We sell bare crawler chassis from a catalogue to small builders, who fit their own engine, deck and hand controls and sell the result as field carriers, spreaders and light diggers. Their customers work soft, muddy ground where wheels sink, and repair machines in village workshops. We need a heavy-duty rubber-track chassis, complete with its transmission from the engine belts to the tracks.

It is a middle-priced product. Buyers compare prices closely, so cost matters, but a breakdown at harvest matters more. We expect to sell 200 a year. The lower running gear works in mud and water and is hosed down.

Builders' decks have two long rails that lie on two level cross seats. The engine drives through four B-section belts. Dealers already stock rubber track 350 mm wide with 90 mm pitch, in any number of links.

| Need | Target or limit |
|---|---|
| Payload | 2,000 kg; 22 kN with engine and deck |
| Mean ground pressure, loaded | 25 kPa at most |
| Engine | 110 N m at 2,400 r/min |
| Gears | three forward, one reverse |
| Speeds at 2,400 r/min | slowest 3 km/h at most; fastest at least 6; reverse at least 3 |
| Turning, loaded, on field soil | within a 4.5 m circle |
| Slope, loaded | climb and park on 15° |
| Pull on each steering control | 600 N at most |
| Pull to disconnect the engine | 300 N at most |
| Length × width × height | 3.2 × 1.7 × 1.1 m at most |
| Mass, bare | 900 kg at most |
| Ground clearance | 250 mm over the middle half metre, 180 mm elsewhere between the tracks |
| Deck seats | 460 mm above ground, 1,765 mm apart, 710 mm wide |

The designer's answer:

**What the load does to the ground**

I allow 750 kg for the chassis. With 22 kN on the deck seats the machine weighs 7.4 + 22 = 29.4 kN, or 14.7 kN a track. On good soil, with a grip of about 0.73, a track slips at 10.8 kN. That pull sizes most of the driveline.

At 25 kPa, two 350 mm tracks need 1.68 m of contact. I take 2.0 m and 64 links: 29.4 / (2 × 0.35 × 2.0) = 21 kPa. With 56 links the contact would shrink to 1.64 m and the pressure would be 25.6 kPa, over the limit. Nine rollers a side at 250 mm pitch spread the load. The middle of the contact lies within 20 mm of the point midway between the deck seats.

**One gearbox or two motors**

The sprocket has eight teeth on a 229 mm pitch circle, so a slipping track needs 10.8 × 0.1146 = 1.24 kN m. A hydraulic motor at each sprocket would need about 370 cm³ a turn at 210 bar, and some 100 L/min for the pair at 6 km/h. That means a large pump, a cooler and clean oil, which suits neither the price nor a village workshop. I choose one central gearbox with a half axle to each sprocket.

**Steering each track**

An open differential with brakes gives both tracks equal torque, so one track in mud that grips at 3 kN would limit the machine to 6 kN unless the driver braked it. Instead, each side has a dog clutch and a brake. Pulling an arm first draws the clutch pinion out of its dogs, which part at 7.5 mm, and at 9.5 mm presses it on a brake pack. The price is that the tracks can't counter-rotate.

With sideways friction of 0.5, a turn about one stopped track takes 0.5 × 29.4 × 2.0 / 4 / 1.11 = 6.6 kN at each track. The brake sits ahead of an 8.88 to 1 reduction, so it can be small. A 600 N pull on the 104 mm arm gives 2.1 kN on the pack after the return spring. Fifteen faces in oil, at a friction of 0.09, give 15 × 2,100 × 0.037 × 0.09 = 105 N m, which holds 8.1 kN at the track.

Three dogs of 30° on each part leave a 60° window, so the clutch can drop back in on the move.

**Three speeds from sliding gears**

Constant-mesh gears with synchronisers would add rings, hubs and bearings. This machine can stop to change gear, so two sliders on a splined input shaft are enough. Teeth that slide into mesh have pointed ends, and a pin between the two forks stops two gears engaging at once.

The ratios are 42.8, 21.4 and 14.7 forward and 26.2 in reverse. At 0.72 m of track a turn and 2,400 r/min they give 2.4, 4.8, 7.0 and 4.0 km/h. Third gear still pulls 110 × 14.7 / 0.1146 = 14 kN before losses. A 15° slope takes 7.6 kN plus about 3 kN of rolling resistance.

**Belt pull and the main clutch**

The belts pull 2.2 kN, 132 mm outside the input shaft's nearest bearing. That bearing is therefore a 22206 spherical roller, and the shaft is 30 mm there. A 12 mm radius leads down to the 25.5 mm shank, where 2.2 × 106 = 233 N m gives 143 MPa.

The clutch fits inside the pulley. Six springs press its plate with 4.5 kN, and it slips at about 175 N m. It is also the overload limit: with one track jammed in first gear, 175 × 42.8 = 7.5 kN m gives 450 MPa of shear in the hardened half shaft at its 43.9 mm reliefs. The final pinion's teeth then carry 7.5 × 12 / 41 / 0.024 = 91 kN, a rare overload that is still to be tested.

Release takes 2.1 kN at the levers. The claw screws itself along with a 70 mm lead on a 150 mm arm, which needs 156 N before friction.

**Taking track pull into the frame**

At slip, 10.8 kN acts 67 mm outside the half shaft's outer bearing. That is 724 N m, or 59 MPa in the 50 mm shaft. The 66 × 6 mm axle tube, in S355, sees about 90 MPa at its outer clamp.

The clamps stand 290 mm ahead of the cross tube, and loads on them twist it. An M20 screw below each outer clamp braces it against a knee plate. Two stays stop the gear case from turning about the axle.

The side beams are 80 × 100 × 6 mm tube. If half the deck load stood at the middle of a seat, the 100 × 60 × 6 mm cross tube would see about 100 MPa and the 70 × 70 × 5 mm portal bar about 127 MPa. S235, which yields at 235 MPa, is enough for both at rest.

Driving forward, the top run is taut and the idler takes nearly twice the track pull, 20.8 kN. Each of its two 6208 bearings carries 10.4 kN of a static 19 kN.

A track jammed behind its sprocket is pulled with 7.5 / 0.1146 = 65 kN before the clutch slips. That is about 540 MPa in the axle tube and 63 kN on each idler bearing, too much for both. Each half axle must therefore get a torque limiter, set between 1.3 and 2.2 kN m.

**Processes for 200 a year**

- The gear case, covers and pulley are sand-cast grey iron. This volume pays for patterns but not for metal dies. The case has 8 mm main walls and 1.2° of draft from a parting at its middle, and all its bores are machined in the one casting.
- Wheels and roller housings are ductile iron, because they take knocks.
- The gears and the input, counter, steering and pinion shafts are 16MnCr5, turned, hobbed where they have teeth, case hardened and ground. The half shafts are 42CrMo4, induction hardened. A hob can't run out between second and third gear on their slider, so third gear is a separate ring, shrunk on.
- Shift forks, gear levers and the release claw are investment cast in 42CrMo4.
- The frame is mostly sawn tube and laser-cut plate, welded in a jig.

Tracks, bearings, seals, friction discs, the clutch plate, springy rings and fasteners are bought. The chassis has no cables or hoses.

**Assembly and repair**

The frame is welded and painted first, then gets its idler yokes and rollers. In the gearbox, the steering forks and final drives go in before the steering shaft. Brake housings open outward, so discs and plates go in one at a time, in sight. A worn pack comes out the same way, with the gearbox in the frame. The change gears and forks follow, then the shift cover with its levers, the pulley and the half axles. The whole unit is lowered into the axle clamps. Last, the tracks are levered on with the idlers drawn in, and tightened by an M20 screw each.

**Against the brief**

- Payload: met for the seats at rest by calculation, 127 of 235 MPa; to be tested on rough ground.
- Ground pressure: met, 21 of 25 kPa.
- Engine and belts: met, with limits. The final gears' flanks reach their endurance limit when a loaded track slips, so full torque in first gear is for short peaks only. The final teeth under a jammed track are to be tested, with the torque limiters that have still to be added. New belts pull 3.1 kN and raise the shank to 202 MPa; they must not be set tighter.
- Gears and speeds: met, at 2.4 (3 at most), 4.8, 7.0 (at least 6) and 4.0 km/h (at least 3).
- Turning: about 3.8 of 4.5 m by geometry; brake friction to be tested. On hard ground that grips above about 0.6 sideways, the brake slips and the turn widens.
- Slope: climbing met by calculation, 14 kN in third gear against 10.6 kN. The two brakes hold 16 kN against 7.6 kN, but parking is missed by the bare chassis: it has no latch. To hold 3.8 kN at each track, a pack needs 2.1 × 3.8 / 8.1 = 1.0 kN, which with the return spring takes about 320 N at the arm, before any margin. The arm then stands at 20° with a new pack and at 28° with a worn one. A plain ratchet would drop back by part of a tooth and let the stiff pack go slack, so a spring must keep up the pull. That spring, and a way to set the latch from the driver's place, have still to be worked out. Before release the chassis must get a latch on each steering arm that keeps its brake on with a new or a worn pack, and must hold on 15° in a loaded test. The machine must not be used without that.
- Control pulls: 600 N is enough for steering by calculation. The clutch has 300 N against 156 N before friction, or about 230 N with a friction of 0.15 in the claw's slots. Both to be tested.
- Size: met, about 2.73 × 1.46 × 0.99 m of 3.2 × 1.7 × 1.1 m.
- Mass: met on the 750 kg estimate. The shafts and castings may bring it just over 800 kg, still inside the limit of 900 kg; to be weighed.
- Clearance: met, about 300 mm under the sumps (limit 250) and 219 mm under the portal's arms (limit 180).
- Deck seats and track size: met, with seats 460 mm high, 1,765 mm apart and 710 mm wide, and 350 × 90 mm track. The gearbox stays occupy part of the front seat near its middle, so the deck rails must lie outside them.
- Mud and washing: each roller has sealed bearings behind a lip seal; to be tested.
- Price: not costed; to be worked out before release.

Two weak spots remain in the running gear. If half the loaded machine stands on one wheel of one roller, the nearer 6206 bearing is over its static rating, with 25 kN on 11 kN; the rollers need stronger bearings before release. The idler has no recoil spring, so a stone caught in the track loads it hard; one must be added between yoke and tension screw.

design.py (build123d, millimetres) builds the pieces and their assembly, and ends with product, the parts list, where each made piece names the folder of its shop programs. Its other words: bodies: what moves as one, the first standing still; joins: how the copies of a body hold; joints: a tree, each at 0 in the pose drawn; stops: copies that meet at the end of a range; loops: pins that close a linkage; couples: gears, screws, belts and cables; followers: pushed along until they touch; rolls: how it runs on the floor; springs: their two ends; order: each copy with the way it comes from, and how far; show: about six seconds of the product at work; along: threaded on before the wire is fixed; carries: the load of its use; yearly: how many are made in a year; spec: the ratings, loads, sizes and flows of such a product; tools: tool points with their payload. Part 1 of 4:

FILE: design.py
"""Rubber-track crawler chassis with one central gearbox: clutch pulley, three speeds and reverse, clutch-and-brake steering."""

import functools
import math
from collections import defaultdict, namedtuple

from build123d import *


# ---- Chassis: x across, y from the drive axle to the rear, z up from the floor
TRACK_X, AXLE_Z = 555, 410
TRACK_W, TRACK_PITCH, LINKS = 350, 90, 64
BELT_T, BELT_EDGE, LUG_H, WING_H, HORN_H = 22, 14, 50, 34, 36  # from the belt's inner face; the lugs are straight-sided
SPROCKET_TEETH, SPROCKET_ROOT, SPROCKET_TIP, SPROCKET_T = 8, 104, 126, 24
TOOTH = ((108.1, 11.3, -4), (108.6, -11.7, 39), (121, 4.3, 5))  # root fillet, flank and tip corner: radius and angle of each centre, and its size
CORE_HALF, CORE_FLANK, CORE_LEAD = 27, 20, 4  # the bar between two holes of the track is a rack's tooth: half width on the pitch line, flank angle, lead-in
HOLE_W = SPROCKET_T + 1.5
CORD = TRACK_PITCH * SPROCKET_TEETH / (2 * math.pi) - SPROCKET_ROOT  # the steel cords lie on the pitch line
WHEEL_R, IDLER_R, WHEEL_IN, WHEEL_OUT = 85, 125, 50, 105
SINK = 1  # how far the wheels press into the rubber
ROLLER_Z, ROLLER_PITCH = LUG_H + WHEEL_R - SINK, 250
ROLLER_YS = [155 + ROLLER_PITCH * k for k in range(9)]
CARRIER_YS, CARRIER_Z, IDLER_Z = (850, 1550), 402, 300
TOP_RUN_SAG = (480, 484, 3000)  # y, z and radius of the slack between sprocket and first carrier
Runner = namedtuple("Runner", "name wheel_r bearing seat height barrel_r bolts")  # wheel seat; the housing's axle height, radius and half bolt pitch
ROLLER, IDLER = Runner("Roller", WHEEL_R, "6206", 30, 48, 38, 54), Runner("Idler", IDLER_R, "6208", 35, 58, 48, 64)  # the idler takes twice the track's pull
HOUSING_HALF, FOOT_W, FOOT_T, FOOT_EDGE = 50, 70, 12, 14
PAD_T = 15
BEAM_W, BEAM_H, BEAM_WALL, BEAM_Y0, BEAM_Y1 = 80, 100, 6, 86, 2240
BEAM_Z0 = ROLLER_Z + ROLLER.height + PAD_T
BEAM_Z1 = BEAM_Z0 + BEAM_H
CROSS_Y, CROSS_W, CROSS_H, CROSS_WALL, CROSS_TOP, TUBE_WALL = 290, 100, 60, 6, 420, 5
BEARER_HALF, BEARER_W, BEARER_H = 355, 60, 40
PORTAL_Y, PORTAL_TUBE, PORTAL_TOP, PORTAL_HALF = 2055, 70, 460, 355
PORTAL_LEG_X, PORTAL_ARM_Z = PORTAL_HALF - PORTAL_TUBE / 2, BEAM_Z1 - 8 - PORTAL_TUBE / 2
CAP_T = 4
GUIDE_YS, GUIDE_T = (ROLLER_YS[0] + ROLLER_PITCH / 2, ROLLER_YS[-1] - ROLLER_PITCH / 2), 15
YOKE_TUBE, YOKE_STRIP, YOKE_SLOT = (60, 80, 6, 420), (28, 3), (260, 13)  # strips leave 1 a side in the beam; slot: first end from the plate, width
TAKE_UP, TENSION_Z, TENSION_BOLT, TENSION_BLOCK = (-85, 25), BEAM_Z1 + 24, 200, (56, 40, 46)
NEW_TRACK_TIGHT, SCREW_OUT = 8, -160  # a new track stops the idler there, and leaves the rest of the take-up for wear
CLAMPS, BRACKET_DEPTHS = ((234, 45), (375, 15)), (58, 80)  # x and lean of the axle clamps
CLAMP_W, CLAMP_T, CLAMP_BEND, CLAMP_GAP, CLAMP_EAR, CLAMP_BOLTS, BRACKET_T = 75, 8, 10, 1.5, 70, (56, 19), 12
KNEE_Y, KNEE_TOE, KNEE_CORNERS = CROSS_Y - 38, 272, ((282, 288), (338, 232))  # the gusset under each end of the cross tube: its toe's x, and its corners (x, z)
STRUT, STRUT_BOLT, STRUT_LUG_Y, STRUT_EYE = (362, 260), 200, 88, 22  # (x, z) of the screw that braces each outer saddle against that gusset
STAY_SHIM = 3  # between case and torque stay, chosen to fill the gap

# ---- Gear train: module, teeth, profile shift
SECOND_IN, THIRD_IN, FIRST_IN = (3, 27, 0), (3, 32, 0), (3, 18, 0)
SECOND_OUT, COUNTER_PINION, FIRST_OUT, REVERSE = (3, 27, 0), (3, 22, 0), (3, 36, 0), (3, 25, 0)
CENTRE, CLUTCH_PINION, MIDDLE = (3, 53, 0), (3, 20, 0.5), (3, 52, -0.5)
FINAL_PINION, FINAL = (4, 12, 0.4), (4, 41, -0.4)
INPUT_SPLINE, SMALL_SPLINE, DISC_SPLINE, PINION_SPLINE, AXLE_SPLINE = (1, 33, -0.1), (1.25, 24, 0), (1, 23, -0.1), (1.25, 29, 0), (1.25, 38, -0.15)
BACKLASH, SPLINE_PLAY, PRESS, END_FLOAT = 0.15, 0.1, 0.02, 0.1
FACE, SHIFT = 16, 18  # width of the change gears, and a slider's throw
BLADE_T, GROOVE_W, GROOVE_D, COLLAR_D = 8, 8.4, 40, 46
GROOVE_XS = {"rear": -9.8, "front": 25.8}  # the sliders' grooves in neutral
POINT_DEPTH, POINT_LAND = 2.6, 0.4  # the roof on the ends of teeth that slide into mesh
DOGS, DOG_ANGLE, DOG_R, DOG_X = 3, 30, (22.5, 27.5), (8, 16)  # a window of 60 degrees lets them drop in on the move
STEER_THROW, STEER_FREE, BRAKE_WEAR = 9.5, 0.5, 3.5  # the dogs part at 7.5, a new pack is tight at the throw's end, a worn one so much later
BRAKE_DISCS, DISC_T, PLATE_T, PACK_SLACK, PACK_BORE = 8, 2, 1.2, 1.5, 88
FLANGE_X, FLANGE_D = (71, 75, 82), (92, 80)  # the clutch pinion's flange: the fork's rollers run behind it, its front presses the pack
PACK_X = FLANGE_X[2] + STEER_THROW
PACK_END = PACK_X + BRAKE_DISCS * DISC_T + (BRAKE_DISCS - 1) * PLATE_T
BRAKE_HUB_D, BRAKE_EARS, HUB_SLOT_W, BRAKE_EAR_W, BRAKE_EAR_R = 61, 6, 12, 14, 47


def polar(r, angle, centre=(0, 0)):
    return centre[0] + r * math.cos(math.radians(angle)), centre[1] + r * math.sin(math.radians(angle))


def heading(a, b):
    return math.degrees(math.atan2(b[1] - a[1], b[0] - a[0]))


def ring_of(r, count, start=0, centre=(0, 0)):
    return [polar(r, start + 360 * k / count, centre) for k in range(count)]


def apart(a, b):
    """Centre distance of two gears."""
    return a[0] * (a[1] + b[1]) / 2


def between(upper, a, lower, b):
    """The shaft that lies a from the upper and b from the lower one, on the rear side."""
    d = math.dist(upper, lower)
    return polar(a, heading(upper, lower) + math.degrees(math.acos((a * a + d * d - b * b) / (2 * a * d))), upper)


def meshed(centre, gear, phase, other, mate):
    """The angle of a tooth of mate, in mesh with a gear that has a tooth at phase."""
    way = heading(centre, other)
    return (way + 180 + 180 / mate[1] + (way - phase) * gear[1] / mate[1]) % (360 / mate[1])


# ---- Gear case: shafts as (y, z) from the axle
AXLE, STEERING, INPUT = (0, 0), (20, 204), (136, 354)
COUNTER = between(INPUT, apart(FIRST_IN, FIRST_OUT), STEERING, apart(COUNTER_PINION, CENTRE))
IDLE = between(INPUT, apart(FIRST_IN, REVERSE), COUNTER, apart(REVERSE, COUNTER_PINION))
PINION = between(STEERING, apart(CLUTCH_PINION, MIDDLE), AXLE, apart(FINAL_PINION, FINAL))
FINAL_PHASE = meshed(PINION, FINAL_PINION, 0, AXLE, FINAL)
CLUTCH_PHASE = meshed(PINION, MIDDLE, 0, STEERING, CLUTCH_PINION)
CENTRE_PHASE = CLUTCH_PHASE + 360 / DOGS - DOG_ANGLE - 0.2  # the dogs stand on their driving flanks
COUNTER_PHASE = meshed(STEERING, CENTRE, CENTRE_PHASE, COUNTER, COUNTER_PINION)
INPUT_PHASE = meshed(COUNTER, SECOND_OUT, COUNTER_PHASE, INPUT, SECOND_IN)
THIRD_PHASE = meshed(COUNTER, COUNTER_PINION, COUNTER_PHASE, INPUT, THIRD_IN)
IDLE_PHASE = meshed(COUNTER, COUNTER_PINION, COUNTER_PHASE, IDLE, REVERSE)
FIRST_IN_PHASE = meshed(IDLE, REVERSE, IDLE_PHASE, INPUT, FIRST_IN)
FIRST_OUT_PHASE = meshed(INPUT, FIRST_IN, FIRST_IN_PHASE, COUNTER, FIRST_OUT)
NOSE_LUG = 182  # angle of the lug at the sprocket's nose
SPROCKET_PHASE = min((FINAL_PHASE + 360 * k / AXLE_SPLINE[1] for k in range(AXLE_SPLINE[1])), key=lambda a: abs((a - NOSE_LUG) % 45 - 22.5))

WALL, LOBE_WALL, DRAFT, GASKET = 8, 10.5, 1.2, 0.5
WIDE_X, NARROW_X, CENTRE_X, LOBE_X, WEB_X = 122, 76, 63, (60, 122), (48, 68)  # half widths of the case's parts
WIDE_FACE, NARROW_FACE, FRONT_Y, PAD_Y = 132, 84, -118, -124  # machined faces
LOBE_R = 98
TOP_ORIGIN, TOP_SLOPE = (-158, 255), 28  # the top face: s runs up the slope, h stands on it
COVER_S, COVER_HALF, COVER_T = 155, 126, 8
COVER_BOLTS = [(x, s) for side in (-1, 1) for x, s in ((116 * side, 30), (116 * side, 124), (63 * side, 10), (63 * side, 146))]
FILLERS, COVER_CROWN = [(-51, 92), (51, 92)], 26
SHIFT_S, SHIFT_HALF, SHIFT_T, SHIFT_CORNER = (158, 372), 77, 8, (16, 30, 45)  # the rear corners are cut off: across, along the slope, and down the case
SHIFT_BOLTS = [(side * x, s) for side in (-1, 1) for x, s in ((67, 178), (67, 259), (63, 351))]
BLOCK_HALF, BLOCK_Y, BLOCK_TOP, BLOCK_WALL, BLOCK_ROOF = 56, -18, 403, 6, 16
SHOULDER_Z, SHOULDER_LEAN, STEP_Y, TOWER_SEAT = 393, 34, 32, 419  # the shoulders slope in from there, up to the tower's step
BLOCK_BOSSES = [(x, 168) for x in (-36, 36)]
SUMP_LEAN, SUMP_N, SUMP_HALF, SUMP_T = 20, 60, (38, 108), 8  # the lobes' bottom faces
SUMP_X = sum(LOBE_X) / 2
SUMP_BOLTS = [(0, -99), (0, 99), *((x, t) for x in (-31.5, 31.5) for t in (-72, 0, 72))]
SUMP_DEPTH, DRAIN_T, SUMP_FLANGE_T = 37, -8, 18.5
LEVEL_PLUG, STAY_BOSS = (-66, 232), (168, 172)
AXLE_BOLTS, BRAKE_BOLTS, BRAKE_TURN = ring_of(49, 6), ring_of(58, 6), 6
CAP_BOLTS, PINION_CAP_BOLTS, CAP_FLANGE = ring_of(33.5, 4, 45), ring_of(40.5, 4, 45), 8
INPUT_FLANGE_D, INPUT_FLAT, INPUT_BOLTS = 90, 40, ring_of(38.5, 4, heading(INPUT, COUNTER) + 45)  # the flat clears the counter shaft's cap
PINION_SEAT, PINION_CAP_D, BORE_LEAD, WEB_SEAT_X = 68, 94, 1, 53
RAIL_S, RAIL_H, RAIL_D, LOCK_S = {"front": 198, "rear": 240}, -16, 14, 219
FORK_X, FORK_ENDS, FORK_W, FORK_H, FORK_SLOT, NOTCH = 10, (-15, 30), 24, (-12, 28), 10, 2.5  # the interlock's x; lever slot and plunger lie so far to each side of it
FORK_SLOT_DEPTH, FORK_TAIL, JAW_R = 18, 8, 32  # the rear fork's head reaches back under its lever
LEVERS = {"front": (FORK_X - FORK_SLOT, 8, 444, 516), "rear": (FORK_X + FORK_SLOT, 64, 511, 577)}  # x, y, pivot z, top z
LEVER_D, LEVER_BALL, LEVER_PIN, DOME_R, DOME_TOP = 11, 20, 6, 16, 12
BALL_SEAT, LEVER_MOUTH = (20.5, 7), 17  # diameter, and its end over the pivot
SPIGOTS, SPIGOT_H = {"Plinth": 36, "Tower": 48, "Tower cap": 32}, 3
TOWER_R, TOWER_COLLAR, TOWER_HEAD, TOWER_FOOT_T, TOWER_CAP_T = 19, (20.5, 470), (485, 498), 11, 7
TOWER_BORE, TOWER_FLARE = 14, (20.5, 460)  # radius; it widens downward from that height, as the lever swings
TOWER_BOLTS, TOWER_EARS = [(27, -23), (27, 23), (-44, 13), (-44, -13)], [(-24, 0), (24, 0)]
PLINTH, PLINTH_GABLE, PLINTH_BOLTS = (48, 22, 7), (31, 19, 35), [(x, y) for x in (-40, 40) for y in (-14, 14)]  # half length, half width and height
SPOT_FACE = (13, 1.6)  # under the heads of the M6 screws
FORK_SHAFT, FINGER = (51, 174), (10, 31)  # (x, z) of the steering fork shafts; the forks' rollers from there
FORK_BOSS_Y, FORK_PLATE_T, ARM_T, FINGER_T, SQUARE = -70, 8, 10, 15, 14
PRONGS, FORK_T, TRUNNION_Y, TRUNNION_HOLE = (48, 60), 15, (88, 97, 108), 19.8  # from the steering shaft; y of the trunnion's head, its boss and the hole's floor
FORK_ROLLER = (19, 11, 8, 20)  # cam follower KR19: ring, its width, stud, its length
IDLE_SEAL = (23.2, 2.6)  # recess for an O-ring round each end of the reverse pin
FORK_PLATE_BOLTS, ARM_STOP, ARM_LENGTH, ARM_DROOP = [(33, 17), (-25, 17), (-26, -29)], (-21, -10), 104, 26

# ---- Half axles and clutch pulley, along x
TUBE_D, TUBE_WALL_AXLE, TUBE_X, AXLE_FLANGE_X = 66, 6, (150, 455), WIDE_FACE + 15
HUB_BEARING_X, HUB_END, SPROCKET_END, SPROCKET_HUB_D, HALF_SHAFT_D = 478, 513, 580, 76, 50
SPROCKET_WASHER_T = 12
PULLEY_R, PULLEY_X, V_GROOVES, V_PITCH, V_TOP, V_DEPTH = 97, (168, 250), 4, 19, 16.3, 14  # B-section belts
PULLEY_WEB, PULLEY_BORE, PULLEY_BOLTS = (170, 178), 70, ring_of(76.5, 6, 37)
STUD_R, PIVOT_R, TIP_R, PIVOT_X, STUD_ANGLES = 60, 50, 26, 157, (67, 187, 307)
SPRING_SEATS, PRESSURE_X, LINING_T = ring_of(52, 6, STUD_ANGLES[0] + 30), (218, 232), 8
CLAW_X, CAM_PIN_X, ARM_X, RELEASE_X, CLAW_ARM = 97, 110.5, (102, 110), 134, 150
CLAW_R, CLAW_WAIST, CLAW_LUG = 34, (19.5, 126), (41, 20, 20)  # the bell; the waist's radius and start; the lugs' reach, half width and length
CLAW_TURN, CLAW_LEAD, CLAW_BORE, NOSE_END = 36, 70, 48, 117.5
CAM_PIN, CAM_PIN_R, CAM_R, CAM_SLOT, CAM_END_D, CAM_END_R = (8, 16), 14.5, 27.5, 9, 8.2, 45
CUP_FACE, FREE_PLAY = RELEASE_X + 13, 2.5  # the play is taken up by 1 mm of lining wear, and set again at the studs' nuts
DRIVE_PINS = ring_of(58, 3, STUD_ANGLES[0] + 60)  # they turn the pressure plate
HUB_CAP_BOLTS = ring_of(30, 3, 7)
DISC_SPLINE_X, DISC_RELIEF_R = (202, PULLEY_X[1]), 1.5

PITCH = {5: 0.8, 6: 1, 8: 1.25, 10: 1.5, 12: 1.75, 14: 1.5, 16: 2, 20: 2.5}
CLEAR = {5: 5.5, 6: 6.6, 8: 9, 10: 11, 12: 13.5, 16: 17.5, 20: 21}
BEARINGS = {"6204": (20, 47, 14), "6205": (25, 52, 15), "6205RS": (25, 52, 15), "6206": (30, 62, 16), "61907": (35, 55, 10), "6208": (40, 80, 18), "6210": (50, 90, 20),
            "NJ205": (25, 52, 15), "NU207": (35, 72, 17), "32008": (40, 68, 19), "22206": (30, 62, 20)}
SEALED = ("6204", "6205RS", "6206", "61907", "6208", "6210")  # these lie outside the oil
RACES = {"NJ205": (31.5, 34.7, 43.8), "NU207": (44, 44, 60.7)}  # inner race, its rib, the outer ring's ribs
SEALS = {"Input seal": (30, 40, 7), "Roller seal": (40, 62, 7), "Idler seal": (50, 80, 8), "Axle seal": (50, 65, 8), "Hub seal": (65, 90, 10)}
# DIN 471 and 472: groove, thickness, lug, back, plier hole, gap
CIRCLIPS = {12: (11.5, 1, 3.3, 1.8, 1.7, 3.3), 20: (19, 1.2, 4, 2.6, 2, 3.6), 34: (32.3, 1.5, 5.4, 3.8, 2.5, 4.8), 38: (36, 1.75, 5.8, 4.2, 2.5, 5.2)}
BORE_CIRCLIPS = {90: (93.5, 3, 8.6, 7.6, 3.5, 11)}
KEY, SNAP_RING = (6, 14, 3.5), (37.5, 2.5)  # DIN 6885: side, length, depth in the shaft; DIN 7993 A40: groove, wire
HEXAGONS = {5: (8, 3.5, 4.7), 6: (10, 4, 5.2), 8: (13, 5.3, 6.8), 10: (16, 6.4, 8.4), 12: (18, 7.5, 10.8), 16: (24, 10, 14.8), 20: (30, 12.5, 18)}  # flats, head, nut
CLUTCH_SPRING, STEERING_SPRING = (4, 24, 6, 44, 58), (4.5, 50, 3, 50, 61)  # wire, outside, coils, fitted, free


# ---- Sketches and planes
def outline(points):
    """A polygon; a third number rounds that corner."""
    corners = []
    for before, here, after in zip(points[-1:] + points[:-1], points, points[1:] + points[:1]):
        p, r = Vector(*here[:2]), here[2] if len(here) > 2 else 0
        u, v = (Vector(*before[:2]) - p).normalized(), (Vector(*after[:2]) - p).normalized()
        half = math.radians(u.get_angle(v)) / 2
        corners.append((p + u * (r / math.tan(half)), p + (u + v).normalized() * (r / math.sin(half) - r), p + v * (r / math.tan(half))) if r else (p,))
    edges = []
    for corner, following in zip(corners, corners[1:] + corners[:1]):
        edges += [Edge.make_three_point_arc(*corner)] if len(corner) > 1 else []
        edges += [Edge.make_line(corner[-1], following[0])] if (corner[-1] - following[0]).length > 1e-6 else []
    face = Face(Wire(edges))
    return face if face.normal_at().Z > 0 else -face


def turns(circles):
    """A band laid anticlockwise round circles (u, v, r; negative where it is hollow): each with its first angle and its sweep."""
    ways = [heading(a, b) - math.degrees(math.acos((a[2] - b[2]) / math.dist(a[:2], b[:2]))) for a, b in zip(circles, circles[1:] + circles[:1])]
    return [(c, a, (b - a) % 360 if c[2] > 0 else -((a - b) % 360)) for c, a, b in zip(circles, ways[-1:] + ways[:-1], ways)]


def wrap(circles, more=0):
    """The face inside such a band, grown by more."""
    arcs = [[polar(c[2] + more, start + sweep * f, c) for f in (0, 0.5, 1)] for c, start, sweep in turns(circles)]
    return Face(Wire([e for a, b in zip(arcs, arcs[1:] + arcs[:1]) for e in (Edge.make_three_point_arc(*a), Edge.make_line(a[2], b[0]))]))


def oblong(u0, u1, v0, v1, r):
    return [(u0 + r, v0 + r, r), (u1 - r, v0 + r, r), (u1 - r, v1 - r, r), (u0 + r, v1 - r, r)]


def tapered(circles, levels, plane=Plane.XY, edge=0):
    """A body lofted through one outline at several (height, growth); edge rounds its ends."""
    body = Solid.make_loft([(plane.offset(h) * wrap(circles, more)).outer_wire() for h, more in levels], ruled=True)
    ends = [e for f in body.faces().filter_by(plane) for e in f.edges()]
    return body.fillet(edge, ends) if edge else body


def drafted(circles, x0, x1, edge=0, more=0):
    """A part of the gear case along x, with draft from the parting at x = 0."""
    return tapered(circles, [(x, more - abs(x) * math.tan(math.radians(DRAFT))) for x in ((x0, 0, x1) if x0 < 0 < x1 else (x0, x1))], Plane.YZ, edge)


def steps(z, *rows, inside=False, edge=0.5):
    """Corners (r, z) of a stepped round from z on: rows of (diameter, end). Lead-in chamfers, but none on circlip grooves."""
    points, sign = [], -1 if inside else 1
    lengths = [row[1] - start for row, start in zip(rows, [z, *(row[1] for row in rows)])]
    for k, (d, end) in enumerate(rows):
        r = d / 2
        lead = [lengths[k] > 1.9 and (not 0 <= j < len(rows) or sign * (d - rows[j][0]) > 2.5 * edge and lengths[j] > 2.8) for j in (k - 1, k + 1)]
        points += [(r - sign * edge, z), (r, z + edge)] if lead[0] and edge else [(r, z)]
        points += [(r, end - edge), (r - sign * edge, end)] if lead[1] and edge else [(r, end)]
        z = end
    return points


def relieved(points, d, r):
    """The same with the corners of the reliefs of that diameter rounded."""
    return [(*p, r) if p[0] == d / 2 else p for p in points]


def section(outer, inner=None):
    """The half section of a round piece about z."""
    return Plane.XZ * outline(outer + (inner or [(0, outer[0][1]), (0, outer[-1][1])])[::-1])


def bore(z, *rows, edge=0.5):
    return steps(z, *rows, inside=True, edge=edge)


def tip_d(gear):
    return gear[0] * (gear[1] + 2 + 2 * gear[2])


def root_d(gear):
    return gear[0] * (gear[1] - 2.5 + 2 * gear[2])


def flank(gear, backlash, count, low=0):
    """Radius and half angle of an involute tooth (20 degrees), from low or the root to the tip."""
    m, z, shift = gear
    alpha = math.radians(20)
    base, tip = m * z / 2 * math.cos(alpha), tip_d(gear) / 2
    half = (math.pi / 2 + 2 * shift * math.tan(alpha) - backlash / m) / z + math.tan(alpha) - alpha
    low = max(base, low or root_d(gear) / 2)
    radii = [low + (tip - low) * (k / (count - 1)) ** 1.5 for k in range(count)]
    return [(r, math.degrees(half - math.tan(math.acos(base / r)) + math.acos(base / r))) for r in radii]


def root_fillet(gear, backlash):
    """The same for the curve that the hob's rounded tip leaves at the root."""
    m, z, shift = gear
    pitch_r, tip_r, rows = m * z / 2, 0.2 * m, []
    depth, land = (1.25 - shift) * m - tip_r, math.pi * m / 4 + backlash / 2 - 1.25 * m * math.tan(math.radians(20)) - tip_r * math.tan(math.radians(35))
    for angle in map(math.radians, (0, 25, 45, 60, 70)):
        u, v = depth * math.tan(angle) + tip_r * math.sin(angle), pitch_r - depth - tip_r * math.cos(angle)
        rows.append((math.hypot(u, v), 180 / z - math.degrees(math.atan2(u, v) - (depth * math.tan(angle) - land) / pitch_r)))
    return rows


def tooth_gaps(gear, backlash=BACKLASH):
    """What a hob takes away, as one ring; a tooth stands on +x."""
    rows, pitch, edges = root_fillet(gear, backlash), 360 / gear[1], []
    rows += flank(gear, backlash, 5, rows[-1][0])[1:]
    rows.append((rows[-1][0] + 0.5, rows[-1][1]))
    for k in range(gear[1]):
        one, two = ([Vector(*polar(r, k * pitch + (a if way else pitch - a))) for r, a in rows] for way in (1, 0))
        edges += [edge for side in (one, two) for edge in (Edge.make_spline(side[:5]), Edge.make_spline(side[4:9]), Edge.make_line(*side[8:]))]
        edges += [Edge.make_line(one[0], two[0]), Edge.make_line(two[-1], one[-1].rotate(Axis.Z, pitch))]
    return Face(Wire.make_circle(rows[-1][0] + 1), [Wire(edges)])


def spline_points(spline, phase=0):
    """The broached outline of an involute spline hub."""
    rows = flank(spline, -SPLINE_PLAY, 4)
    side = [(spline_bore(spline) / 2 - 0.05, rows[-3][1] + 0.05), rows[-2], (rows[-1][0] + 0.15, rows[-1][1] - 0.1)]
    return [polar(r, phase + 360 * k / spline[1] + a) for k in range(spline[1]) for r, a in [(r, -a) for r, a in side] + side[::-1]]


def spline_bore(spline):
    return round(2 * flank(spline, 0, 4)[-3][0] + 0.1, 1)


def cut_teeth(gear, z0, z1, backlash=BACKLASH):
    extrude(Pos(0, 0, z0) * tooth_gaps(gear, backlash), z1 - z0, dir=(0, 0, 1), mode=Mode.SUBTRACT, clean=False)


def point_path(gear):
    """Where the tip of a 90 degree cutter runs in the first gap: in along one tooth, and out along the next."""
    side, inner, outer = POINT_DEPTH + POINT_LAND / 2, gear[0] * gear[1] / 2 - 0.7, tip_d(gear) / 2 + 3
    return [(outer, side), (inner, side), *about((0, 0), [(inner, -side), (outer, -side)], 360 / gear[1])]


def point_teeth(gear, ends, ways):
    """Points the teeth on the ends that look these ways along z."""
    corners = [(*p, 0.1) for p in point_path(gear)[::-1]]
    for way in ways:
        gap = tapered(corners, [(ends[way > 0] + way * (0.1 - POINT_DEPTH), 0), (ends[way > 0] + way * 0.1, POINT_DEPTH)])
        add([gap.rotate(Axis.Z, 360 * k / gear[1]) for k in range(gear[1])], mode=Mode.SUBTRACT, clean=False)


def cut_spline(spline, z0, z1, phase=0):
    extrude(Pos(0, 0, z0) * outline(spline_points(spline, phase)), z1 - z0, mode=Mode.SUBTRACT, clean=False)


def holes(plane, points, d, depth):
    """Plain holes, down from a plane."""
    return [Solid.make_cylinder(d / 2, depth, Plane(plane.from_local_coords((*p, 0)), z_dir=-plane.z_dir)) for p in points]


def lead_ins(plane, points, d, edge=BORE_LEAD):
    """Chamfers at the mouths of bores."""
    return [Solid.make_cone(d / 2 + edge, d / 2 - 1, edge + 1, Plane(plane.from_local_coords((*p, 0)), z_dir=-plane.z_dir)) for p in points]


def drill(plane, points, d, depth):
    add(holes(plane, points, d, depth), mode=Mode.SUBTRACT)


def tap_drill(d, depth):
    """Diameter and depth of the hole under a blind thread."""
    return round(d - PITCH[d] + 0.01, 1), depth + 2.5 * PITCH[d]


def tapped(plane, points, d, depth):
    """Blind tapped holes, down from a plane."""
    core, deep = tap_drill(d, depth)
    hole = Solid.revolve(section([(core / 2, -deep), (core / 2, -depth), (d / 2, -depth), (d / 2, 0)], [(0, -deep - 0.18 * core), (0, 0)]), 360, Axis.Z)
    return [plane.location * Pos(*p) * hole for p in points]


def tap(plane, points, d, depth):
    add(tapped(plane, points, d, depth), mode=Mode.SUBTRACT)


def level(z, up=1):
    """A plane across z whose local x and y are the piece's when it looks up."""
    return Plane((0, 0, z), (1, 0, 0), (0, 0, up))


def side_face(x):
    """A face across x that looks outward, and whose local x is y."""
    return Plane((x, 0, 0), (0, 1, 0), (math.copysign(1, x), 0, 0))


def on_side(side, points):
    """Points (y, z) in the coordinates of side_face."""
    return [(y, side * z) for y, z in points]


def about(centre, points, turn=0):
    """A pattern moved to a centre and turned."""
    return [polar(math.hypot(*p), heading((0, 0), p) + turn, centre) for p in points]


def top(s, h=0):
    """(y, z) of a point given on the case's top face."""
    return polar(h, TOP_SLOPE + 90, polar(s, TOP_SLOPE, TOP_ORIGIN))


def on_top(point):
    """(s, h) of a point (y, z)."""
    return polar(math.dist(TOP_ORIGIN, point), heading(TOP_ORIGIN, point) - TOP_SLOPE)


def sump(t, n=SUMP_N):
    """(y, z) of a point t along and n below the axle, square to the lobes' bottom faces."""
    return polar(n, SUMP_LEAN - 90, polar(t, SUMP_LEAN))


TOP = Plane((0, *TOP_ORIGIN), (1, 0, 0), (0, *polar(1, TOP_SLOPE + 90)))
FRONT = Plane((0, PAD_Y, 0), (1, 0, 0), (0, -1, 0))
SUMPS = {side: Plane((side * SUMP_X, *sump(0)), (-1, 0, 0), (0, *polar(1, SUMP_LEAN - 90))) for side in (-1, 1)}
ON_COVER = TOP.offset(GASKET).location.inverse()  # from the case's coordinates to the shift cover's
LEVER_SEATS = {"front": BLOCK_TOP, "rear": TOWER_SEAT}


def flat(face, thickness, patterns=()):
    """A piece cut from plate; patterns: (points, diameter)."""
    with BuildPart() as plate:
        extrude(face, thickness, dir=(0, 0, 1))
        for points, d in patterns:
            drill(level(thickness), points, d, thickness)
    return plate.part


def round_piece(outer, inner=None):
    with BuildPart() as piece:
        revolve(section(outer, inner), Axis.Z)
    return piece.part


# ---- Gear case and its covers
WIDE_BODY = [(FRONT_Y + 10, 310, 10), (FRONT_Y + 20, 146, 20), (*PINION, 52.5), (82, 185, 32), (*STEERING, 73.5), (*top(COVER_S - 28, 24), 10)]
UPPER_BODY = [(*STEERING, 96), (*STAY_BOSS, 24), (*IDLE, 55), (*top(SHIFT_S[1] - 16, -40), 14), (*top(SHIFT_S[1] - 16, 40), 14), (*top(140, 40), 14)]
CENTRE_BODY = [(-72, 150, 20), (-80, 76, 12), (*AXLE, 50), (*PINION, 93), (*STEERING, 95)]
LOBE_BODY = [(*AXLE, LOBE_R), (*sump(-LOBE_R + 12, 104), 12), (*sump(LOBE_R - 12, 104), 12), (*PINION, 46), (-32, 110, -12)]
BEARING_WEB = [(*AXLE, 49), (100, 130, 10), (*PINION, 46), (-60, 100, 10)]  # it ties the pinion's inner bearing to the front and rear walls
STEERING_PAD = [(-94, 144, 14), (94, 144, 14), (100, 186, 8), (74, 212, 8), (-74, 212, 8), (-100, 186, 8)]
RIB_ANGLES = (182, 212)
# Bores in each side: centre, face, rows of (diameter, x of its floor). What is pressed into the web slides through the outer wall; a pilot starts the pinion's cup.
CASE_BORES = {side: [(AXLE, WIDE_FACE, ((80, 110), (72 - PRESS, WEB_SEAT_X))), (PINION, WIDE_FACE, ((PINION_SEAT, 110), (PINION_SEAT, WEB_X[1] - 3), (PINION_SEAT - PRESS, WEB_SEAT_X))), (STEERING, WIDE_FACE, ((100, 108),)),
                     (INPUT, NARROW_FACE, ((BEARINGS[size][1], 62),)), (COUNTER, NARROW_FACE, ((52, 62),))] for side, size in ((-1, "6205"), (1, "22206"))}
# Their lead-ins: centre, x, diameter, chamfer
CASE_MOUTHS = {side: [(centre, x, d, BORE_LEAD) for centre, face, rows in bores for (d, _), x in zip(rows, (face, WEB_X[1])) if x == face or d < rows[0][0]] + [(IDLE, NARROW_FACE, IDLE_SEAL[0], BORE_LEAD / 2)]
               for side, bores in CASE_BORES.items()}
# Tapped holes in each side: face, points, thread, depth
CASE_THREADS = {side: [(WIDE_FACE, about(AXLE, AXLE_BOLTS, SUMP_LEAN), 10, 12.5), (WIDE_FACE, about(PINION, PINION_CAP_BOLTS), 6, 11), (WIDE_FACE, about(STEERING, BRAKE_BOLTS, BRAKE_TURN), 8, 12),
                       (NARROW_FACE, about(INPUT, bolts) + about(COUNTER, CAP_BOLTS), 6, 10), (NARROW_FACE, [STAY_BOSS], 16, 29)] for side, bolts in ((-1, CAP_BOLTS), (1, INPUT_BOLTS))}
RODS = [top(s, RAIL_H) for s in (RAIL_S["front"], LOCK_S, RAIL_S["rear"])]
FORK_SHAFTS = [(side * FORK_SHAFT[0], FORK_SHAFT[1]) for side in (-1, 1)]
FORK_BOLTS = [(side * (FORK_SHAFT[0] + x), FORK_SHAFT[1] + z) for side in (-1, 1) for x, z in FORK_PLATE_BOLTS]


def boss(centre, r, x0, x1):
    """A round boss along x, widest toward the parting."""
    radii = [r + (max(abs(x0), abs(x1)) - abs(x)) * math.tan(math.radians(DRAFT)) for x in (x0, x1)]
    return Solid.make_cone(*radii, x1 - x0, Plane((x0, *centre), (0, 1, 0), (1, 0, 0)))


def both(shapes):
    return [*shapes, *(shape.mirror(Plane.YZ) for shape in shapes)]


def below(shape, plane, h=0):
    """What lies under a face, lifted by h."""
    return shape.split(plane.offset(h), Keep.BOTTOM)


def without_corners(shape, inset=0):
    """The case's upper rear corners are cut off."""
    (across, along, down), x, s = SHIFT_CORNER, SHIFT_HALF + 1, SHIFT_S[1] + 2
    for side in (-1, 1):
        facet = Plane(TOP.location * Plane((side * x, s - along, 0), z_dir=(side / across, 1 / along, 1 / down)).location)
        shape = below(shape, facet, -inset)
    return shape


def case_outside(stock=0):
    """The outer form of the gear case; stock is left on the faces that are machined."""
    lean = math.tan(math.radians(DRAFT))
    rise = lambda half: stock + half * lean * bool(stock)  # a machined face has draft until it is cut
    roof = lambda shape: shape & drafted([(*top(s, h), 8) for s, h in ((-300, -600), (600, -600), (600, rise(COVER_HALF) - 8), (-300, rise(COVER_HALF) - 8))], -200, 200) if stock else below(shape, TOP)
    slope = lambda s0, s1, h: [(*top(s, v), 6) for s, v in ((s0 + 6, h + 6), (s1 - 6, h + 6), (s1 - 6, 30), (s0 + 6, 30))]
    floor = drafted([(*sump(t, n), 8) for t, n in ((-300, SUMP_N + rise(130) - 8), (300, SUMP_N + rise(130) - 8), (300, -300), (-300, -300))], 1, 200) if stock else None
    keel = lambda shape: shape & floor if stock else below(shape, SUMPS[1])
    sump_flange = [(*sump(t, n), 5) for t, n in ((5 - SUMP_HALF[1] - 2, 90), (SUMP_HALF[1] + 2 - 5, 90), (SUMP_HALF[1] + 2 - 5, SUMP_N - SUMP_FLANGE_T + 5), (5 - SUMP_HALF[1] - 2, SUMP_N - SUMP_FLANGE_T + 5))]
    ribs = [Solid.extrude(Plane((0, 0, 0), (1, 0, 0), (0, *polar(1, a + 90))).offset(-3) * outline([(18, 40), (66, 40), (66, LOBE_R - 6), (60, LOBE_R - 6), (18, 48)]), Vector(0, *polar(6, a + 90))) for a in RIB_ANGLES]
    pad = tapered(STEERING_PAD, [(-14, 0), (2 * stock, 0)], FRONT)
    pad = pad & drafted(oblong(PAD_Y - rise(100), 0, 0, 300, 8), -200, 200) if stock else pad
    with BuildPart() as case:  # the parts meet without blends
        add([roof(drafted(WIDE_BODY, -WIDE_X, WIDE_X, 6)), without_corners(roof(drafted(UPPER_BODY, -NARROW_X, NARROW_X, 6))), drafted(CENTRE_BODY, -CENTRE_X, CENTRE_X, 5)])
        add([roof(drafted(slope(-2, COVER_S + 2, -20.5), -COVER_HALF, COVER_HALF, 4)), roof(drafted(slope(2, 50, -30), -68, 68, 4)), pad])
        add(without_corners(roof(drafted(slope(140, SHIFT_S[1] + 2, -16), -SHIFT_HALF - 1, SHIFT_HALF + 1, 4))))
        add(both([keel(drafted(LOBE_BODY, *LOBE_X, 5, more=1.5)), keel(drafted(sump_flange, SUMP_X - SUMP_HALF[0], SUMP_X + SUMP_HALF[0], 3)), *ribs]))
        add(both([boss(c, r - stock * lean, 108, WIDE_FACE + stock) for c, r in ((AXLE, 58), (PINION, 49), (LEVEL_PLUG, 14))]))
        add(both([drafted([(*p, 12.5) for p in about(STEERING, BRAKE_BOLTS, BRAKE_TURN)], 108, WIDE_FACE + stock)]))
        add(both([boss(c, r - stock * lean, 66, NARROW_FACE + stock) for c, r in ((INPUT, 40), (COUNTER, 40), (IDLE, 18), (STAY_BOSS, 19))] + [drafted([(*RODS[0], 14), (*RODS[2], 14)], 66, NARROW_FACE + stock)]))
        add(boss(INPUT, INPUT_FLANGE_D / 2 - stock * lean, 66, NARROW_FACE + stock))
        add(both([boss(polar(40.5, heading(COUNTER, c), COUNTER), 13, 66, NARROW_FACE) for c in (INPUT, STEERING)]))  # webs, where sand would stand too thin
        add([boss(polar(reach, heading(INPUT, c), INPUT), r, 66, NARROW_FACE) for c, reach, r in ((COUNTER, 43, 20), (IDLE, 46, 12))])
        add(both([drafted([(*polar(r, heading(PINION, c) + a, PINION), 9) for a in (-27, 27)], 108, WIDE_FACE + stock) for c, r in ((STEERING, 49), (AXLE, 53))]))
    return case.part


def case_room(stock=0):
    """The room inside the gear case, as its core leaves it."""
    opening = lambda half, s0, s1, h: tapered(oblong(-half, half, s0, s1, 10), [(h, 0), (30, 0)], TOP)
    inner = lambda circles: [(y, z, max(r, WALL + 6)) for y, z, r in circles]
    wide = [(FRONT_Y + 16, 310, 16), *WIDE_BODY[1:5], (*top(COVER_S - 37, 24), 16)]
    upper = [UPPER_BODY[0], (STAY_BOSS[0] - 36, STAY_BOSS[1] + 22, 20), *UPPER_BODY[2:]]
    centre = [CENTRE_BODY[0], (-76, 78, 16), *CENTRE_BODY[2:]]
    with BuildPart() as room:
        add([below(drafted(wide, WALL - WIDE_X, WIDE_X - WALL, 4, -WALL), TOP, -17), without_corners(below(drafted(inner(upper), WALL - NARROW_X, NARROW_X - WALL, 4, -WALL), TOP, -15), WALL)])
        add([drafted(centre, -WEB_X[0], WEB_X[0], 4, -WALL + 0.5), opening(100, 58, 134, -30), without_corners(opening(NARROW_X - WALL - 0.5, 168, SHIFT_S[1] - 11, -25), WALL)])
        add(both([drafted(BEARING_WEB, *WEB_X)]), mode=Mode.SUBTRACT)
        add(both([drafted([LOBE_BODY[0], (*sump(-LOBE_R + 16, 104), 16), (*sump(LOBE_R - 22, 104), 16), *LOBE_BODY[3:]], WEB_X[1], WIDE_X - LOBE_WALL, 3, 1 - WALL)]))
        add([Solid.make_cylinder(17, FORK_BOSS_Y - PAD_Y, Plane((x, PAD_Y, z), z_dir=(0, 1, 0))) for x, z in FORK_SHAFTS], mode=Mode.SUBTRACT)
        add([Solid.make_cylinder(15.5, 65, Plane((x, TRUNNION_Y[1], z), z_dir=(0, 1, 0))) for x, z in FORK_SHAFTS], mode=Mode.SUBTRACT)
        add(both([Solid.make_box(22, 65, 16, Plane((FORK_SHAFT[0], TRUNNION_Y[1], FORK_SHAFT[1] - 8)))]), mode=Mode.SUBTRACT)
        add([Solid.make_cylinder(10, 25, Plane((x, PAD_Y, z), z_dir=(0, 1, 0))) for x, z in FORK_BOLTS], mode=Mode.SUBTRACT)
        add([Solid.make_cylinder(9, 60, Plane(TOP.from_local_coords((x, s, -22)), z_dir=TOP.z_dir)) for x, s in SHIFT_BOLTS + [p for p in COVER_BOLTS if p[1] > COVER_S / 2]], mode=Mode.SUBTRACT)
        add([boss(c, rows[0][0] / 2 - 3.5, *sorted(side * x for x in (face - 26, face + 30))) for side, bores in CASE_BORES.items() for c, face, rows in bores])
        add(both([boss(AXLE, 31, 44, 72), boss(PINION, 29.5, 44, 72)]))
    return room.part


def make_gear_case():
    bores, threads = holes(FRONT, FORK_SHAFTS, 20, FORK_BOSS_Y - PAD_Y + 1), tapped(TOP, COVER_BOLTS + SHIFT_BOLTS, 8, 12) + tapped(FRONT, FORK_BOLTS, 8, 14.5)
    head, _, floor = TRUNNION_Y
    socket = Solid.revolve(section(steps(head, (TRUNNION_HOLE, floor), edge=0), [(0, head), (0, floor + 0.3 * TRUNNION_HOLE)]), 360, Axis.Z)
    bores += [Plane((x, 0, z), z_dir=(0, 1, 0)).location * socket for x, z in FORK_SHAFTS]
    mouths = lead_ins(FRONT.offset(-4.2), FORK_SHAFTS, 20)
    for side in (-1, 1):
        mouths += [h for centre, x, d, edge in CASE_MOUTHS[side] for h in lead_ins(side_face(side * x), on_side(side, [centre]), d, edge)]
        threads += holes(side_face(side * NARROW_FACE), on_side(side, [IDLE]), *IDLE_SEAL)
        bores += [h for centre, face, rows in CASE_BORES[side] for d, x in rows for h in holes(side_face(side * face), on_side(side, [centre]), d, face - x)]
        bores += holes(side_face(side * NARROW_FACE), on_side(side, RODS), RAIL_D, 20) + holes(side_face(side * NARROW_FACE), on_side(side, [IDLE]), 20, 20)
        threads += [h for face, points, d, depth in CASE_THREADS[side] for h in tapped(side_face(side * face), on_side(side, points), d, depth)]
        threads += holes(side_face(side * WIDE_FACE), on_side(side, [LEVEL_PLUG]), 14, 20) + tapped(SUMPS[side], SUMP_BOLTS, 6, 10)
    with BuildPart() as case:
        add(case_outside())
        add(case_room(), mode=Mode.SUBTRACT)
        add(bores, mode=Mode.SUBTRACT)
        add(threads + holes(FRONT, FORK_SHAFTS, 28, 4.2), mode=Mode.SUBTRACT)
        add(mouths, mode=Mode.SUBTRACT)
    return case.part


COVER_PLATE, COVER_RISE = oblong(-COVER_HALF, COVER_HALF, 0, COVER_S, 8), oblong(-92, 92, 28, 134, 24)
SHIFT_SIDE = [(SHIFT_HALF - 8, SHIFT_S[0] + 8, 8), (SHIFT_HALF - 24, SHIFT_S[1] - SHIFT_CORNER[1] - 4, 24), (SHIFT_HALF - SHIFT_CORNER[0] - 7, SHIFT_S[1] - 12, 12)]
SHIFT_PLATE = SHIFT_SIDE + [(-x, s, r) for x, s, r in SHIFT_SIDE[::-1]]
SHIFT_OPENING = [(45, 184, 12), (45, 322, 12), (32, 349, 12), (-32, 349, 12), (-45, 322, 12), (-45, 184, 12)]  # inside the joint face
SUMP_PLATE = oblong(-SUMP_HALF[0], SUMP_HALF[0], -SUMP_HALF[1], SUMP_HALF[1], 10)


def cover_flange(plate, thickness):
    return tapered(plate, [(0, 0), (thickness, -0.03 * thickness)])


def top_cover_form():
    """The body as cast, and the room in it."""
    body = cover_flange(COVER_PLATE, COVER_T).fuse(tapered(COVER_RISE, [(COVER_T - 1, 0), (COVER_CROWN, -18)]))
    return body, tapered(COVER_RISE, [(-4, -2.8), (4, -4), (COVER_CROWN - 9, -18)])


def make_top_cover():
    body, room = top_cover_form()
    with BuildPart() as cover:
        add(body)
        add(room, mode=Mode.SUBTRACT)
        drill(level(COVER_T), COVER_BOLTS, CLEAR[8], COVER_T)
        drill(level(COVER_CROWN), FILLERS, 20, COVER_CROWN)
    return cover.part


def hood(corners, y0, y1, h0, edge=0):
    """A part of the shift cover's hood, or of the room in it: an outline in (x, z) from y0 back to y1, down to h0 over the joint face. Edge rounds its front."""
    body = Solid.extrude(Plane.XZ.offset(-y0) * outline(corners), Vector(0, y1 - y0, 0))
    body = body.fillet(edge, body.faces().sort_by(Axis.Y)[0].edges()) if edge else body
    return (ON_COVER * body).split(level(h0), Keep.TOP)


def hood_side(z, inset=0, shoulder=True):
    """Corners (x, z) of the hood's right side, from under the joint face up to z."""
    x, knee = BLOCK_HALF - inset, SHOULDER_Z - 0.3 * inset
    foot = (x + 0.025 * (knee - 300), 300)
    return [foot, (x, knee, 14 - inset), (x - (z - knee) * math.tan(math.radians(SHOULDER_LEAN)), z)] if shoulder else [foot, (x - 0.025 * (z - knee), z, inset)]


def shift_cover_form():
    """The body as cast, and the room in it. The hood's shoulders slope up to the plinth, and behind it to the tower's step."""
    across = lambda right, left: right + [(-p[0], *p[1:]) for p in left[::-1]]
    low, front, rear = SHIFT_T - 1, hood_side(BLOCK_TOP), across(hood_side(TOWER_SEAT, shoulder=False), hood_side(TOWER_SEAT))
    bevel = Solid.extrude(Plane.YZ.offset(-SHIFT_HALF) * outline([(SHIFT_S[1] - 11, SHIFT_T), (SHIFT_S[1] + 1, SHIFT_T - 4), (SHIFT_S[1] + 1, SHIFT_T)]), Vector(2 * SHIFT_HALF, 0, 0))
    bosses = [Pos(*p) * round_piece([(7.5, low), (7, 23, 4)]) for p in BLOCK_BOSSES]
    body = cover_flange(SHIFT_PLATE, SHIFT_T).cut(bevel).fuse(hood(across(front, front), BLOCK_Y, STEP_Y + 5, low, 4), hood(rear, STEP_Y, 200, low), *bosses).clean()
    front, under = hood_side(BLOCK_TOP - BLOCK_ROOF, BLOCK_WALL, False), TOWER_SEAT - BLOCK_ROOF
    rear = across(hood_side(under, BLOCK_WALL, False), hood_side(under, BLOCK_WALL))
    return body, hood(across(front, front), BLOCK_Y + 9, STEP_Y + 15, -4, 4).fuse(hood(rear, STEP_Y + 10, 200, -4), tapered(SHIFT_OPENING, [(-4, 0.4), (3, 0)])).clean()


def lever_reach(which):
    """From a lever's pivot down to its ball in the fork's slot."""
    y, z = top(RAIL_S[which], RAIL_H + FORK_H[1] - FORK_SLOT_DEPTH / 2)
    return round(LEVERS[which][2] - z - (LEVERS[which][1] - y) * math.tan(math.radians(TOP_SLOPE)))


def lever_angle(which):
    return round(math.degrees(math.asin(SHIFT / lever_reach(which))), 2)


def lever_slot(which):
    """In the hood's roof; its ends stop the lever."""
    (x, y, pivot, _), angle, r = LEVERS[which], math.radians(lever_angle(which)), 7
    half = round((pivot - LEVER_SEATS[which] + BLOCK_ROOF) * math.tan(angle) + LEVER_D / 2 / math.cos(angle) - r + 0.1, 1)
    return wrap([(x - half, y, r), (x + half, y, r)])


LEVER_FEET = {"front": ("Plinth", PLINTH_BOLTS), "rear": ("Tower", TOWER_BOLTS)}


def lever_seat(which):
    return Plane(ON_COVER * Pos(0, 0, LEVER_SEATS[which]))


def make_shift_cover():
    body, room = shift_cover_form()
    with BuildPart() as cover:
        add(body)
        add(room, mode=Mode.SUBTRACT)
        drill(level(SHIFT_T), SHIFT_BOLTS, CLEAR[8], SHIFT_T)
        for which, (foot, bolts) in LEVER_FEET.items():
            face, centre = lever_seat(which), LEVERS[which][:2]
            extrude(face * lever_slot(which), -BLOCK_ROOF - 1, mode=Mode.SUBTRACT)
            drill(face, [centre], SPIGOTS[foot], SPIGOT_H + 0.5)
            add(lead_ins(face, [centre], SPIGOTS[foot], 0.5), mode=Mode.SUBTRACT)
            tap(face, about(centre, bolts), 6, 10.5)
    return cover.part


def sump_form():
    """The pan under a final gear."""
    return cover_flange(SUMP_PLATE, SUMP_T).fuse(sump_pan(85, SUMP_DEPTH, 25.5, SUMP_T - 1)), sump_pan(76, SUMP_DEPTH - 9, 20.5, -4)


def sump_pan(half, depth, width, z):
    side = outline([(-half + z / 3, z), (half - z / 3, z), (half - 14, depth * 0.6, 20), (24, depth, 30), (-24, depth, 30), (14 - half, depth * 0.6, 20)])
    return Solid.extrude(Plane.YZ.offset(-40) * side, Vector(80, 0, 0)) & tapered(oblong(-width, width, -120, 120, 8), [(z, -0.03 * z), (60, -1.8)])


def make_sump():
    body, room = sump_form()
    with BuildPart() as cover:
        add(body)
        add(room, mode=Mode.SUBTRACT)
        drill(level(SUMP_T), SUMP_BOLTS, CLEAR[6], SUMP_T)
        drill(level(SUMP_DEPTH), [(0, DRAIN_T)], 14, 12)
    return cover.part


def make_top_gasket():
    return flat(wrap(COVER_PLATE) - wrap(oblong(-100, 100, 58, 134, 10)), GASKET, [(COVER_BOLTS, CLEAR[8])])


def make_shift_gasket():
    return flat(wrap(SHIFT_PLATE) - wrap(SHIFT_OPENING), GASKET, [(SHIFT_BOLTS, CLEAR[8])])


def make_sump_gasket():
    return flat(wrap(SUMP_PLATE) - wrap(oblong(-22, 22, -88, 88, 4)), GASKET, [(SUMP_BOLTS, CLEAR[6])])


def round_gasket(seat, flange, bolts, d):
    return flat(Face(Wire.make_circle(flange / 2)), GASKET, [([(0, 0)], seat + 0.5), (bolts, CLEAR[d])])

def make_cap_gasket():
    return round_gasket(52, 80, CAP_BOLTS, 6)


def input_flat():
    """What the flat takes off the input housing's flange."""
    r = INPUT_FLANGE_D / 2 + 1
    return outline(about((0, 0), [(INPUT_FLAT, -r), (r, -r), (r, r), (INPUT_FLAT, r)], heading(INPUT, COUNTER)))


def make_input_gasket():
    return flat(Face(Wire.make_circle(INPUT_FLANGE_D / 2)) - input_flat(), GASKET, [([(0, 0)], BEARINGS["22206"][1] + 0.5), (INPUT_BOLTS, CLEAR[6])])


def make_pinion_gasket():
    return round_gasket(PINION_SEAT, PINION_CAP_D, PINION_CAP_BOLTS, 6)


def make_axle_gasket():
    return round_gasket(80, 116, AXLE_BOLTS, 10)


def make_brake_gasket():
    return flat(brake_cover_outline(), GASKET, [([(0, 0)], 100.5), (BRAKE_BOLTS, CLEAR[8])])


def bearing_cap(seat, face, flange, bolts, depth=2):
    nose = face - depth + END_FLOAT
    with BuildPart() as cap:
        revolve(section(steps(nose, (seat - 0.06, face + GASKET), (flange, face + CAP_FLANGE), (seat - 6, face + 10)), [(seat / 2 - 5, nose), (seat / 2 - 5, face + 3), (0, face + 3), (0, face + 10)]), Axis.Z)
        drill(level(face + CAP_FLANGE), bolts, CLEAR[6], CAP_FLANGE)
    return cap.part


def make_bearing_cap():
    return bearing_cap(52, NARROW_FACE, 80, CAP_BOLTS)


def make_pinion_cap():
    """Holds the outer cup of the taper bearings; its gasket is chosen to leave them their end float."""
    return bearing_cap(PINION_SEAT, WIDE_FACE, PINION_CAP_D, PINION_CAP_BOLTS, WIDE_FACE - PINION_END)


def brake_cover_outline():
    return wrap([(*p, 9) for p in BRAKE_BOLTS])


def ears(width, r0, r1):
    """The corners of a star of straight ears, from r0 to r1."""
    return [p for k in range(BRAKE_EARS) for p in about((0, 0), [(r0, -width / 2), (r1, -width / 2), (r1, width / 2), (r0, width / 2)], 360 * k / BRAKE_EARS)]


CLUTCH_END = 116
STEERING_BEARING_X = CLUTCH_END + STEER_THROW + BRAKE_WEAR
STEERING_END = STEERING_BEARING_X + BEARINGS["NJ205"][2]
BRAKE_HOUSING_X = (FLANGE_X[1] + STEER_THROW + BRAKE_WEAR, WIDE_FACE + 6.5)
BRAKE_COVER_X = (BRAKE_HOUSING_X[1] + GASKET, WIDE_FACE + 15, WIDE_FACE + 21)  # joint face, bolt seats, boss


def make_brake_housing():
    """Open outward, so that the discs and plates go in one by one. Its slots take the plates' ears, and its lip keeps the pack in."""
    x0, x1 = BRAKE_HOUSING_X
    with BuildPart() as housing:
        revolve(section(steps(x0, (99.92, WIDE_FACE + GASKET), (136, x1)), bore(x0, (FLANGE_D[1] + 2, PACK_X - PACK_SLACK), (PACK_BORE, x1))), Axis.Z)
        extrude(Pos(0, 0, x0) * outline(ears(BRAKE_EAR_W, 39, BRAKE_EAR_R)), x1 - x0, mode=Mode.SUBTRACT)
        extrude(Pos(0, 0, WIDE_FACE) * (Face(Wire.make_circle(70)) - brake_cover_outline()), x1 - WIDE_FACE, mode=Mode.SUBTRACT)
        drill(level(x1), BRAKE_BOLTS, CLEAR[8], x1 - WIDE_FACE)
    return housing.part


def make_brake_cover():
    """Its spigot backs the brake pack, and holds the outer ring of the steering shaft's bearing."""
    joint, seats, end = BRAKE_COVER_X
    floor = STEERING_END + 2
    with BuildPart() as cover:
        revolve(section(steps(PACK_END, (PACK_BORE - 0.06, joint), (136, seats), (84, end)),
                        bore(PACK_END, (BRAKE_HUB_D + 2, STEERING_BEARING_X), (52 - PRESS, STEERING_END), (44, floor))[:-2] + [(22, floor), (0, floor), (0, end)]), Axis.Z)
        extrude(Pos(0, 0, joint) * (Face(Wire.make_circle(70)) - brake_cover_outline()), seats - joint, mode=Mode.SUBTRACT)
        drill(level(seats), BRAKE_BOLTS, CLEAR[8], seats - joint)
    return cover.part


# ---- Change-speed gears; z runs along the shaft from the case's middle
HUB_X = NARROW_FACE - 17  # the bearings' inner faces
GEAR_X = HUB_X - 1
INPUT_SEAT_END, INPUT_END = 263.5, 277
INPUT_JOURNAL, INPUT_BEARING_END = BEARINGS["22206"][0], HUB_X + BEARINGS["22206"][2]
INPUT_SEAL_END = INPUT_BEARING_END + 1 + SEALS["Input seal"][2]
SHANK_D, SHANK_X, SHANK_BLEND = 25.5, (INPUT_SEAL_END + 8, PULLEY_X[0] - 3), 12  # the input shaft between its seal and the pulley


def relief_d(spline):
    """The hob runs out over this diameter."""
    return round(root_d(spline) - 0.1, 1)


def make_input_shaft():
    """Thickest where the belts bend it most; a long radius leads from the seal's land down to the shank."""
    with BuildPart() as shaft:
        revolve(section(relieved(steps(2 - NARROW_FACE, (25 + PRESS / 2, -HUB_X), (tip_d(INPUT_SPLINE), HUB_X), (INPUT_JOURNAL + PRESS, INPUT_BEARING_END), (INPUT_JOURNAL - 0.04, SHANK_X[0]), (SHANK_D, SHANK_X[1]),
                                       (24.96, DISC_SPLINE_X[0] - 11), (relief_d(DISC_SPLINE), DISC_SPLINE_X[0] + DISC_RELIEF_R),
                                       (tip_d(DISC_SPLINE), DISC_SPLINE_X[1]), (20 + PRESS / 2, INPUT_SEAT_END), (16, INPUT_END)), relief_d(DISC_SPLINE), DISC_RELIEF_R)), Axis.Z)
        with Locations((0, 0, SHANK_X[0])):
            Torus(SHANK_D / 2 + SHANK_BLEND, SHANK_BLEND, mode=Mode.SUBTRACT)
        cut_teeth(INPUT_SPLINE, -HUB_X, HUB_X, SPLINE_PLAY)
        cut_teeth(DISC_SPLINE, *DISC_SPLINE_X, SPLINE_PLAY)
    return shaft.part


def make_counter_shaft():
    with BuildPart() as shaft:
        revolve(section(steps(2 - NARROW_FACE, (25 + PRESS / 2, -HUB_X), (tip_d(SMALL_SPLINE), HUB_X), (25 + PRESS / 2, NARROW_FACE - 2))), Axis.Z)
        cut_teeth(SMALL_SPLINE, -HUB_X, HUB_X, SPLINE_PLAY)
    return shaft.part


# Splined gears: teeth, their ends, the blank from its first end on, the spline and its angle to the teeth
GEARS = {
    "second_slider": (SECOND_IN, (-48, -32), (-48, (tip_d(SECOND_IN), -32), (56, -31), (48 + 4 * PRESS, -14), (GROOVE_D, -14 + GROOVE_W), (COLLAR_D, -1.6)), INPUT_SPLINE, 0),
    "first_slider": (FIRST_IN, (32, 48), (17.6, (COLLAR_D, 30 - GROOVE_W), (GROOVE_D, 30), (COLLAR_D, 32), (tip_d(FIRST_IN), 48)), INPUT_SPLINE, INPUT_PHASE - FIRST_IN_PHASE),
    "second_wheel": (SECOND_OUT, (-GEAR_X, FACE - GEAR_X), (-HUB_X, (36, -GEAR_X), (tip_d(SECOND_OUT), FACE - GEAR_X), (44, -14)), SMALL_SPLINE, 0),
    "counter_pinion": (COUNTER_PINION, (-14, 30), (-14, (tip_d(COUNTER_PINION), 30)), SMALL_SPLINE, 0),
    "first_wheel": (FIRST_OUT, (GEAR_X - FACE, GEAR_X), (30, (44, GEAR_X - FACE), (tip_d(FIRST_OUT), GEAR_X), (36, HUB_X)), SMALL_SPLINE, COUNTER_PHASE - FIRST_OUT_PHASE),
    "middle_gear": (MIDDLE, (17, 42), (17, (tip_d(MIDDLE), 42), (47, WEB_SEAT_X)), PINION_SPLINE, 0),
    "final_gear": (FINAL, (74, 108), (70.6, (60, 72.4), (76, 74), (tip_d(FINAL), 108), (60, 109.8)), AXLE_SPLINE, 0),
}
# The ends at which the change gears enter mesh
POINTED = {"second_slider": (-1,), "second_wheel": (1,), "third_ring": (1,), "counter_pinion": (-1,), "first_slider": (1, -1), "first_wheel": (-1,), "reverse_gear": (1,)}


def splined_gear(name):
    teeth, ends, blank, spline, phase = GEARS[name]
    with BuildPart() as gear:
        revolve(section(steps(*blank), bore(blank[0], (spline_bore(spline), blank[-1][1]))), Axis.Z)
        cut_teeth(teeth, *ends)
        point_teeth(teeth, ends, POINTED.get(name, ()))
        cut_spline(spline, blank[0], blank[-1][1], phase)
    return gear.part


def make_second_slider():
    return splined_gear("second_slider")


def make_first_slider():
    return splined_gear("first_slider")


def make_second_wheel():
    return splined_gear("second_wheel")


def make_counter_pinion():
    return splined_gear("counter_pinion")


def make_first_wheel():
    return splined_gear("first_wheel")


def make_middle_gear():
    return splined_gear("middle_gear")


def make_final_gear():
    return splined_gear("final_gear")


THIRD_X, REVERSE_X, IDLE_PIN_END = (-31, -15), (13.5, 30), NARROW_FACE + 5


def plain_gear(teeth, ends, hole, pointed):
    with BuildPart() as gear:
        revolve(section(steps(ends[0], (tip_d(teeth), ends[1])), bore(ends[0], (hole, ends[1]))), Axis.Z)
        cut_teeth(teeth, *ends)
        point_teeth(teeth, ends, pointed)
    return gear.part
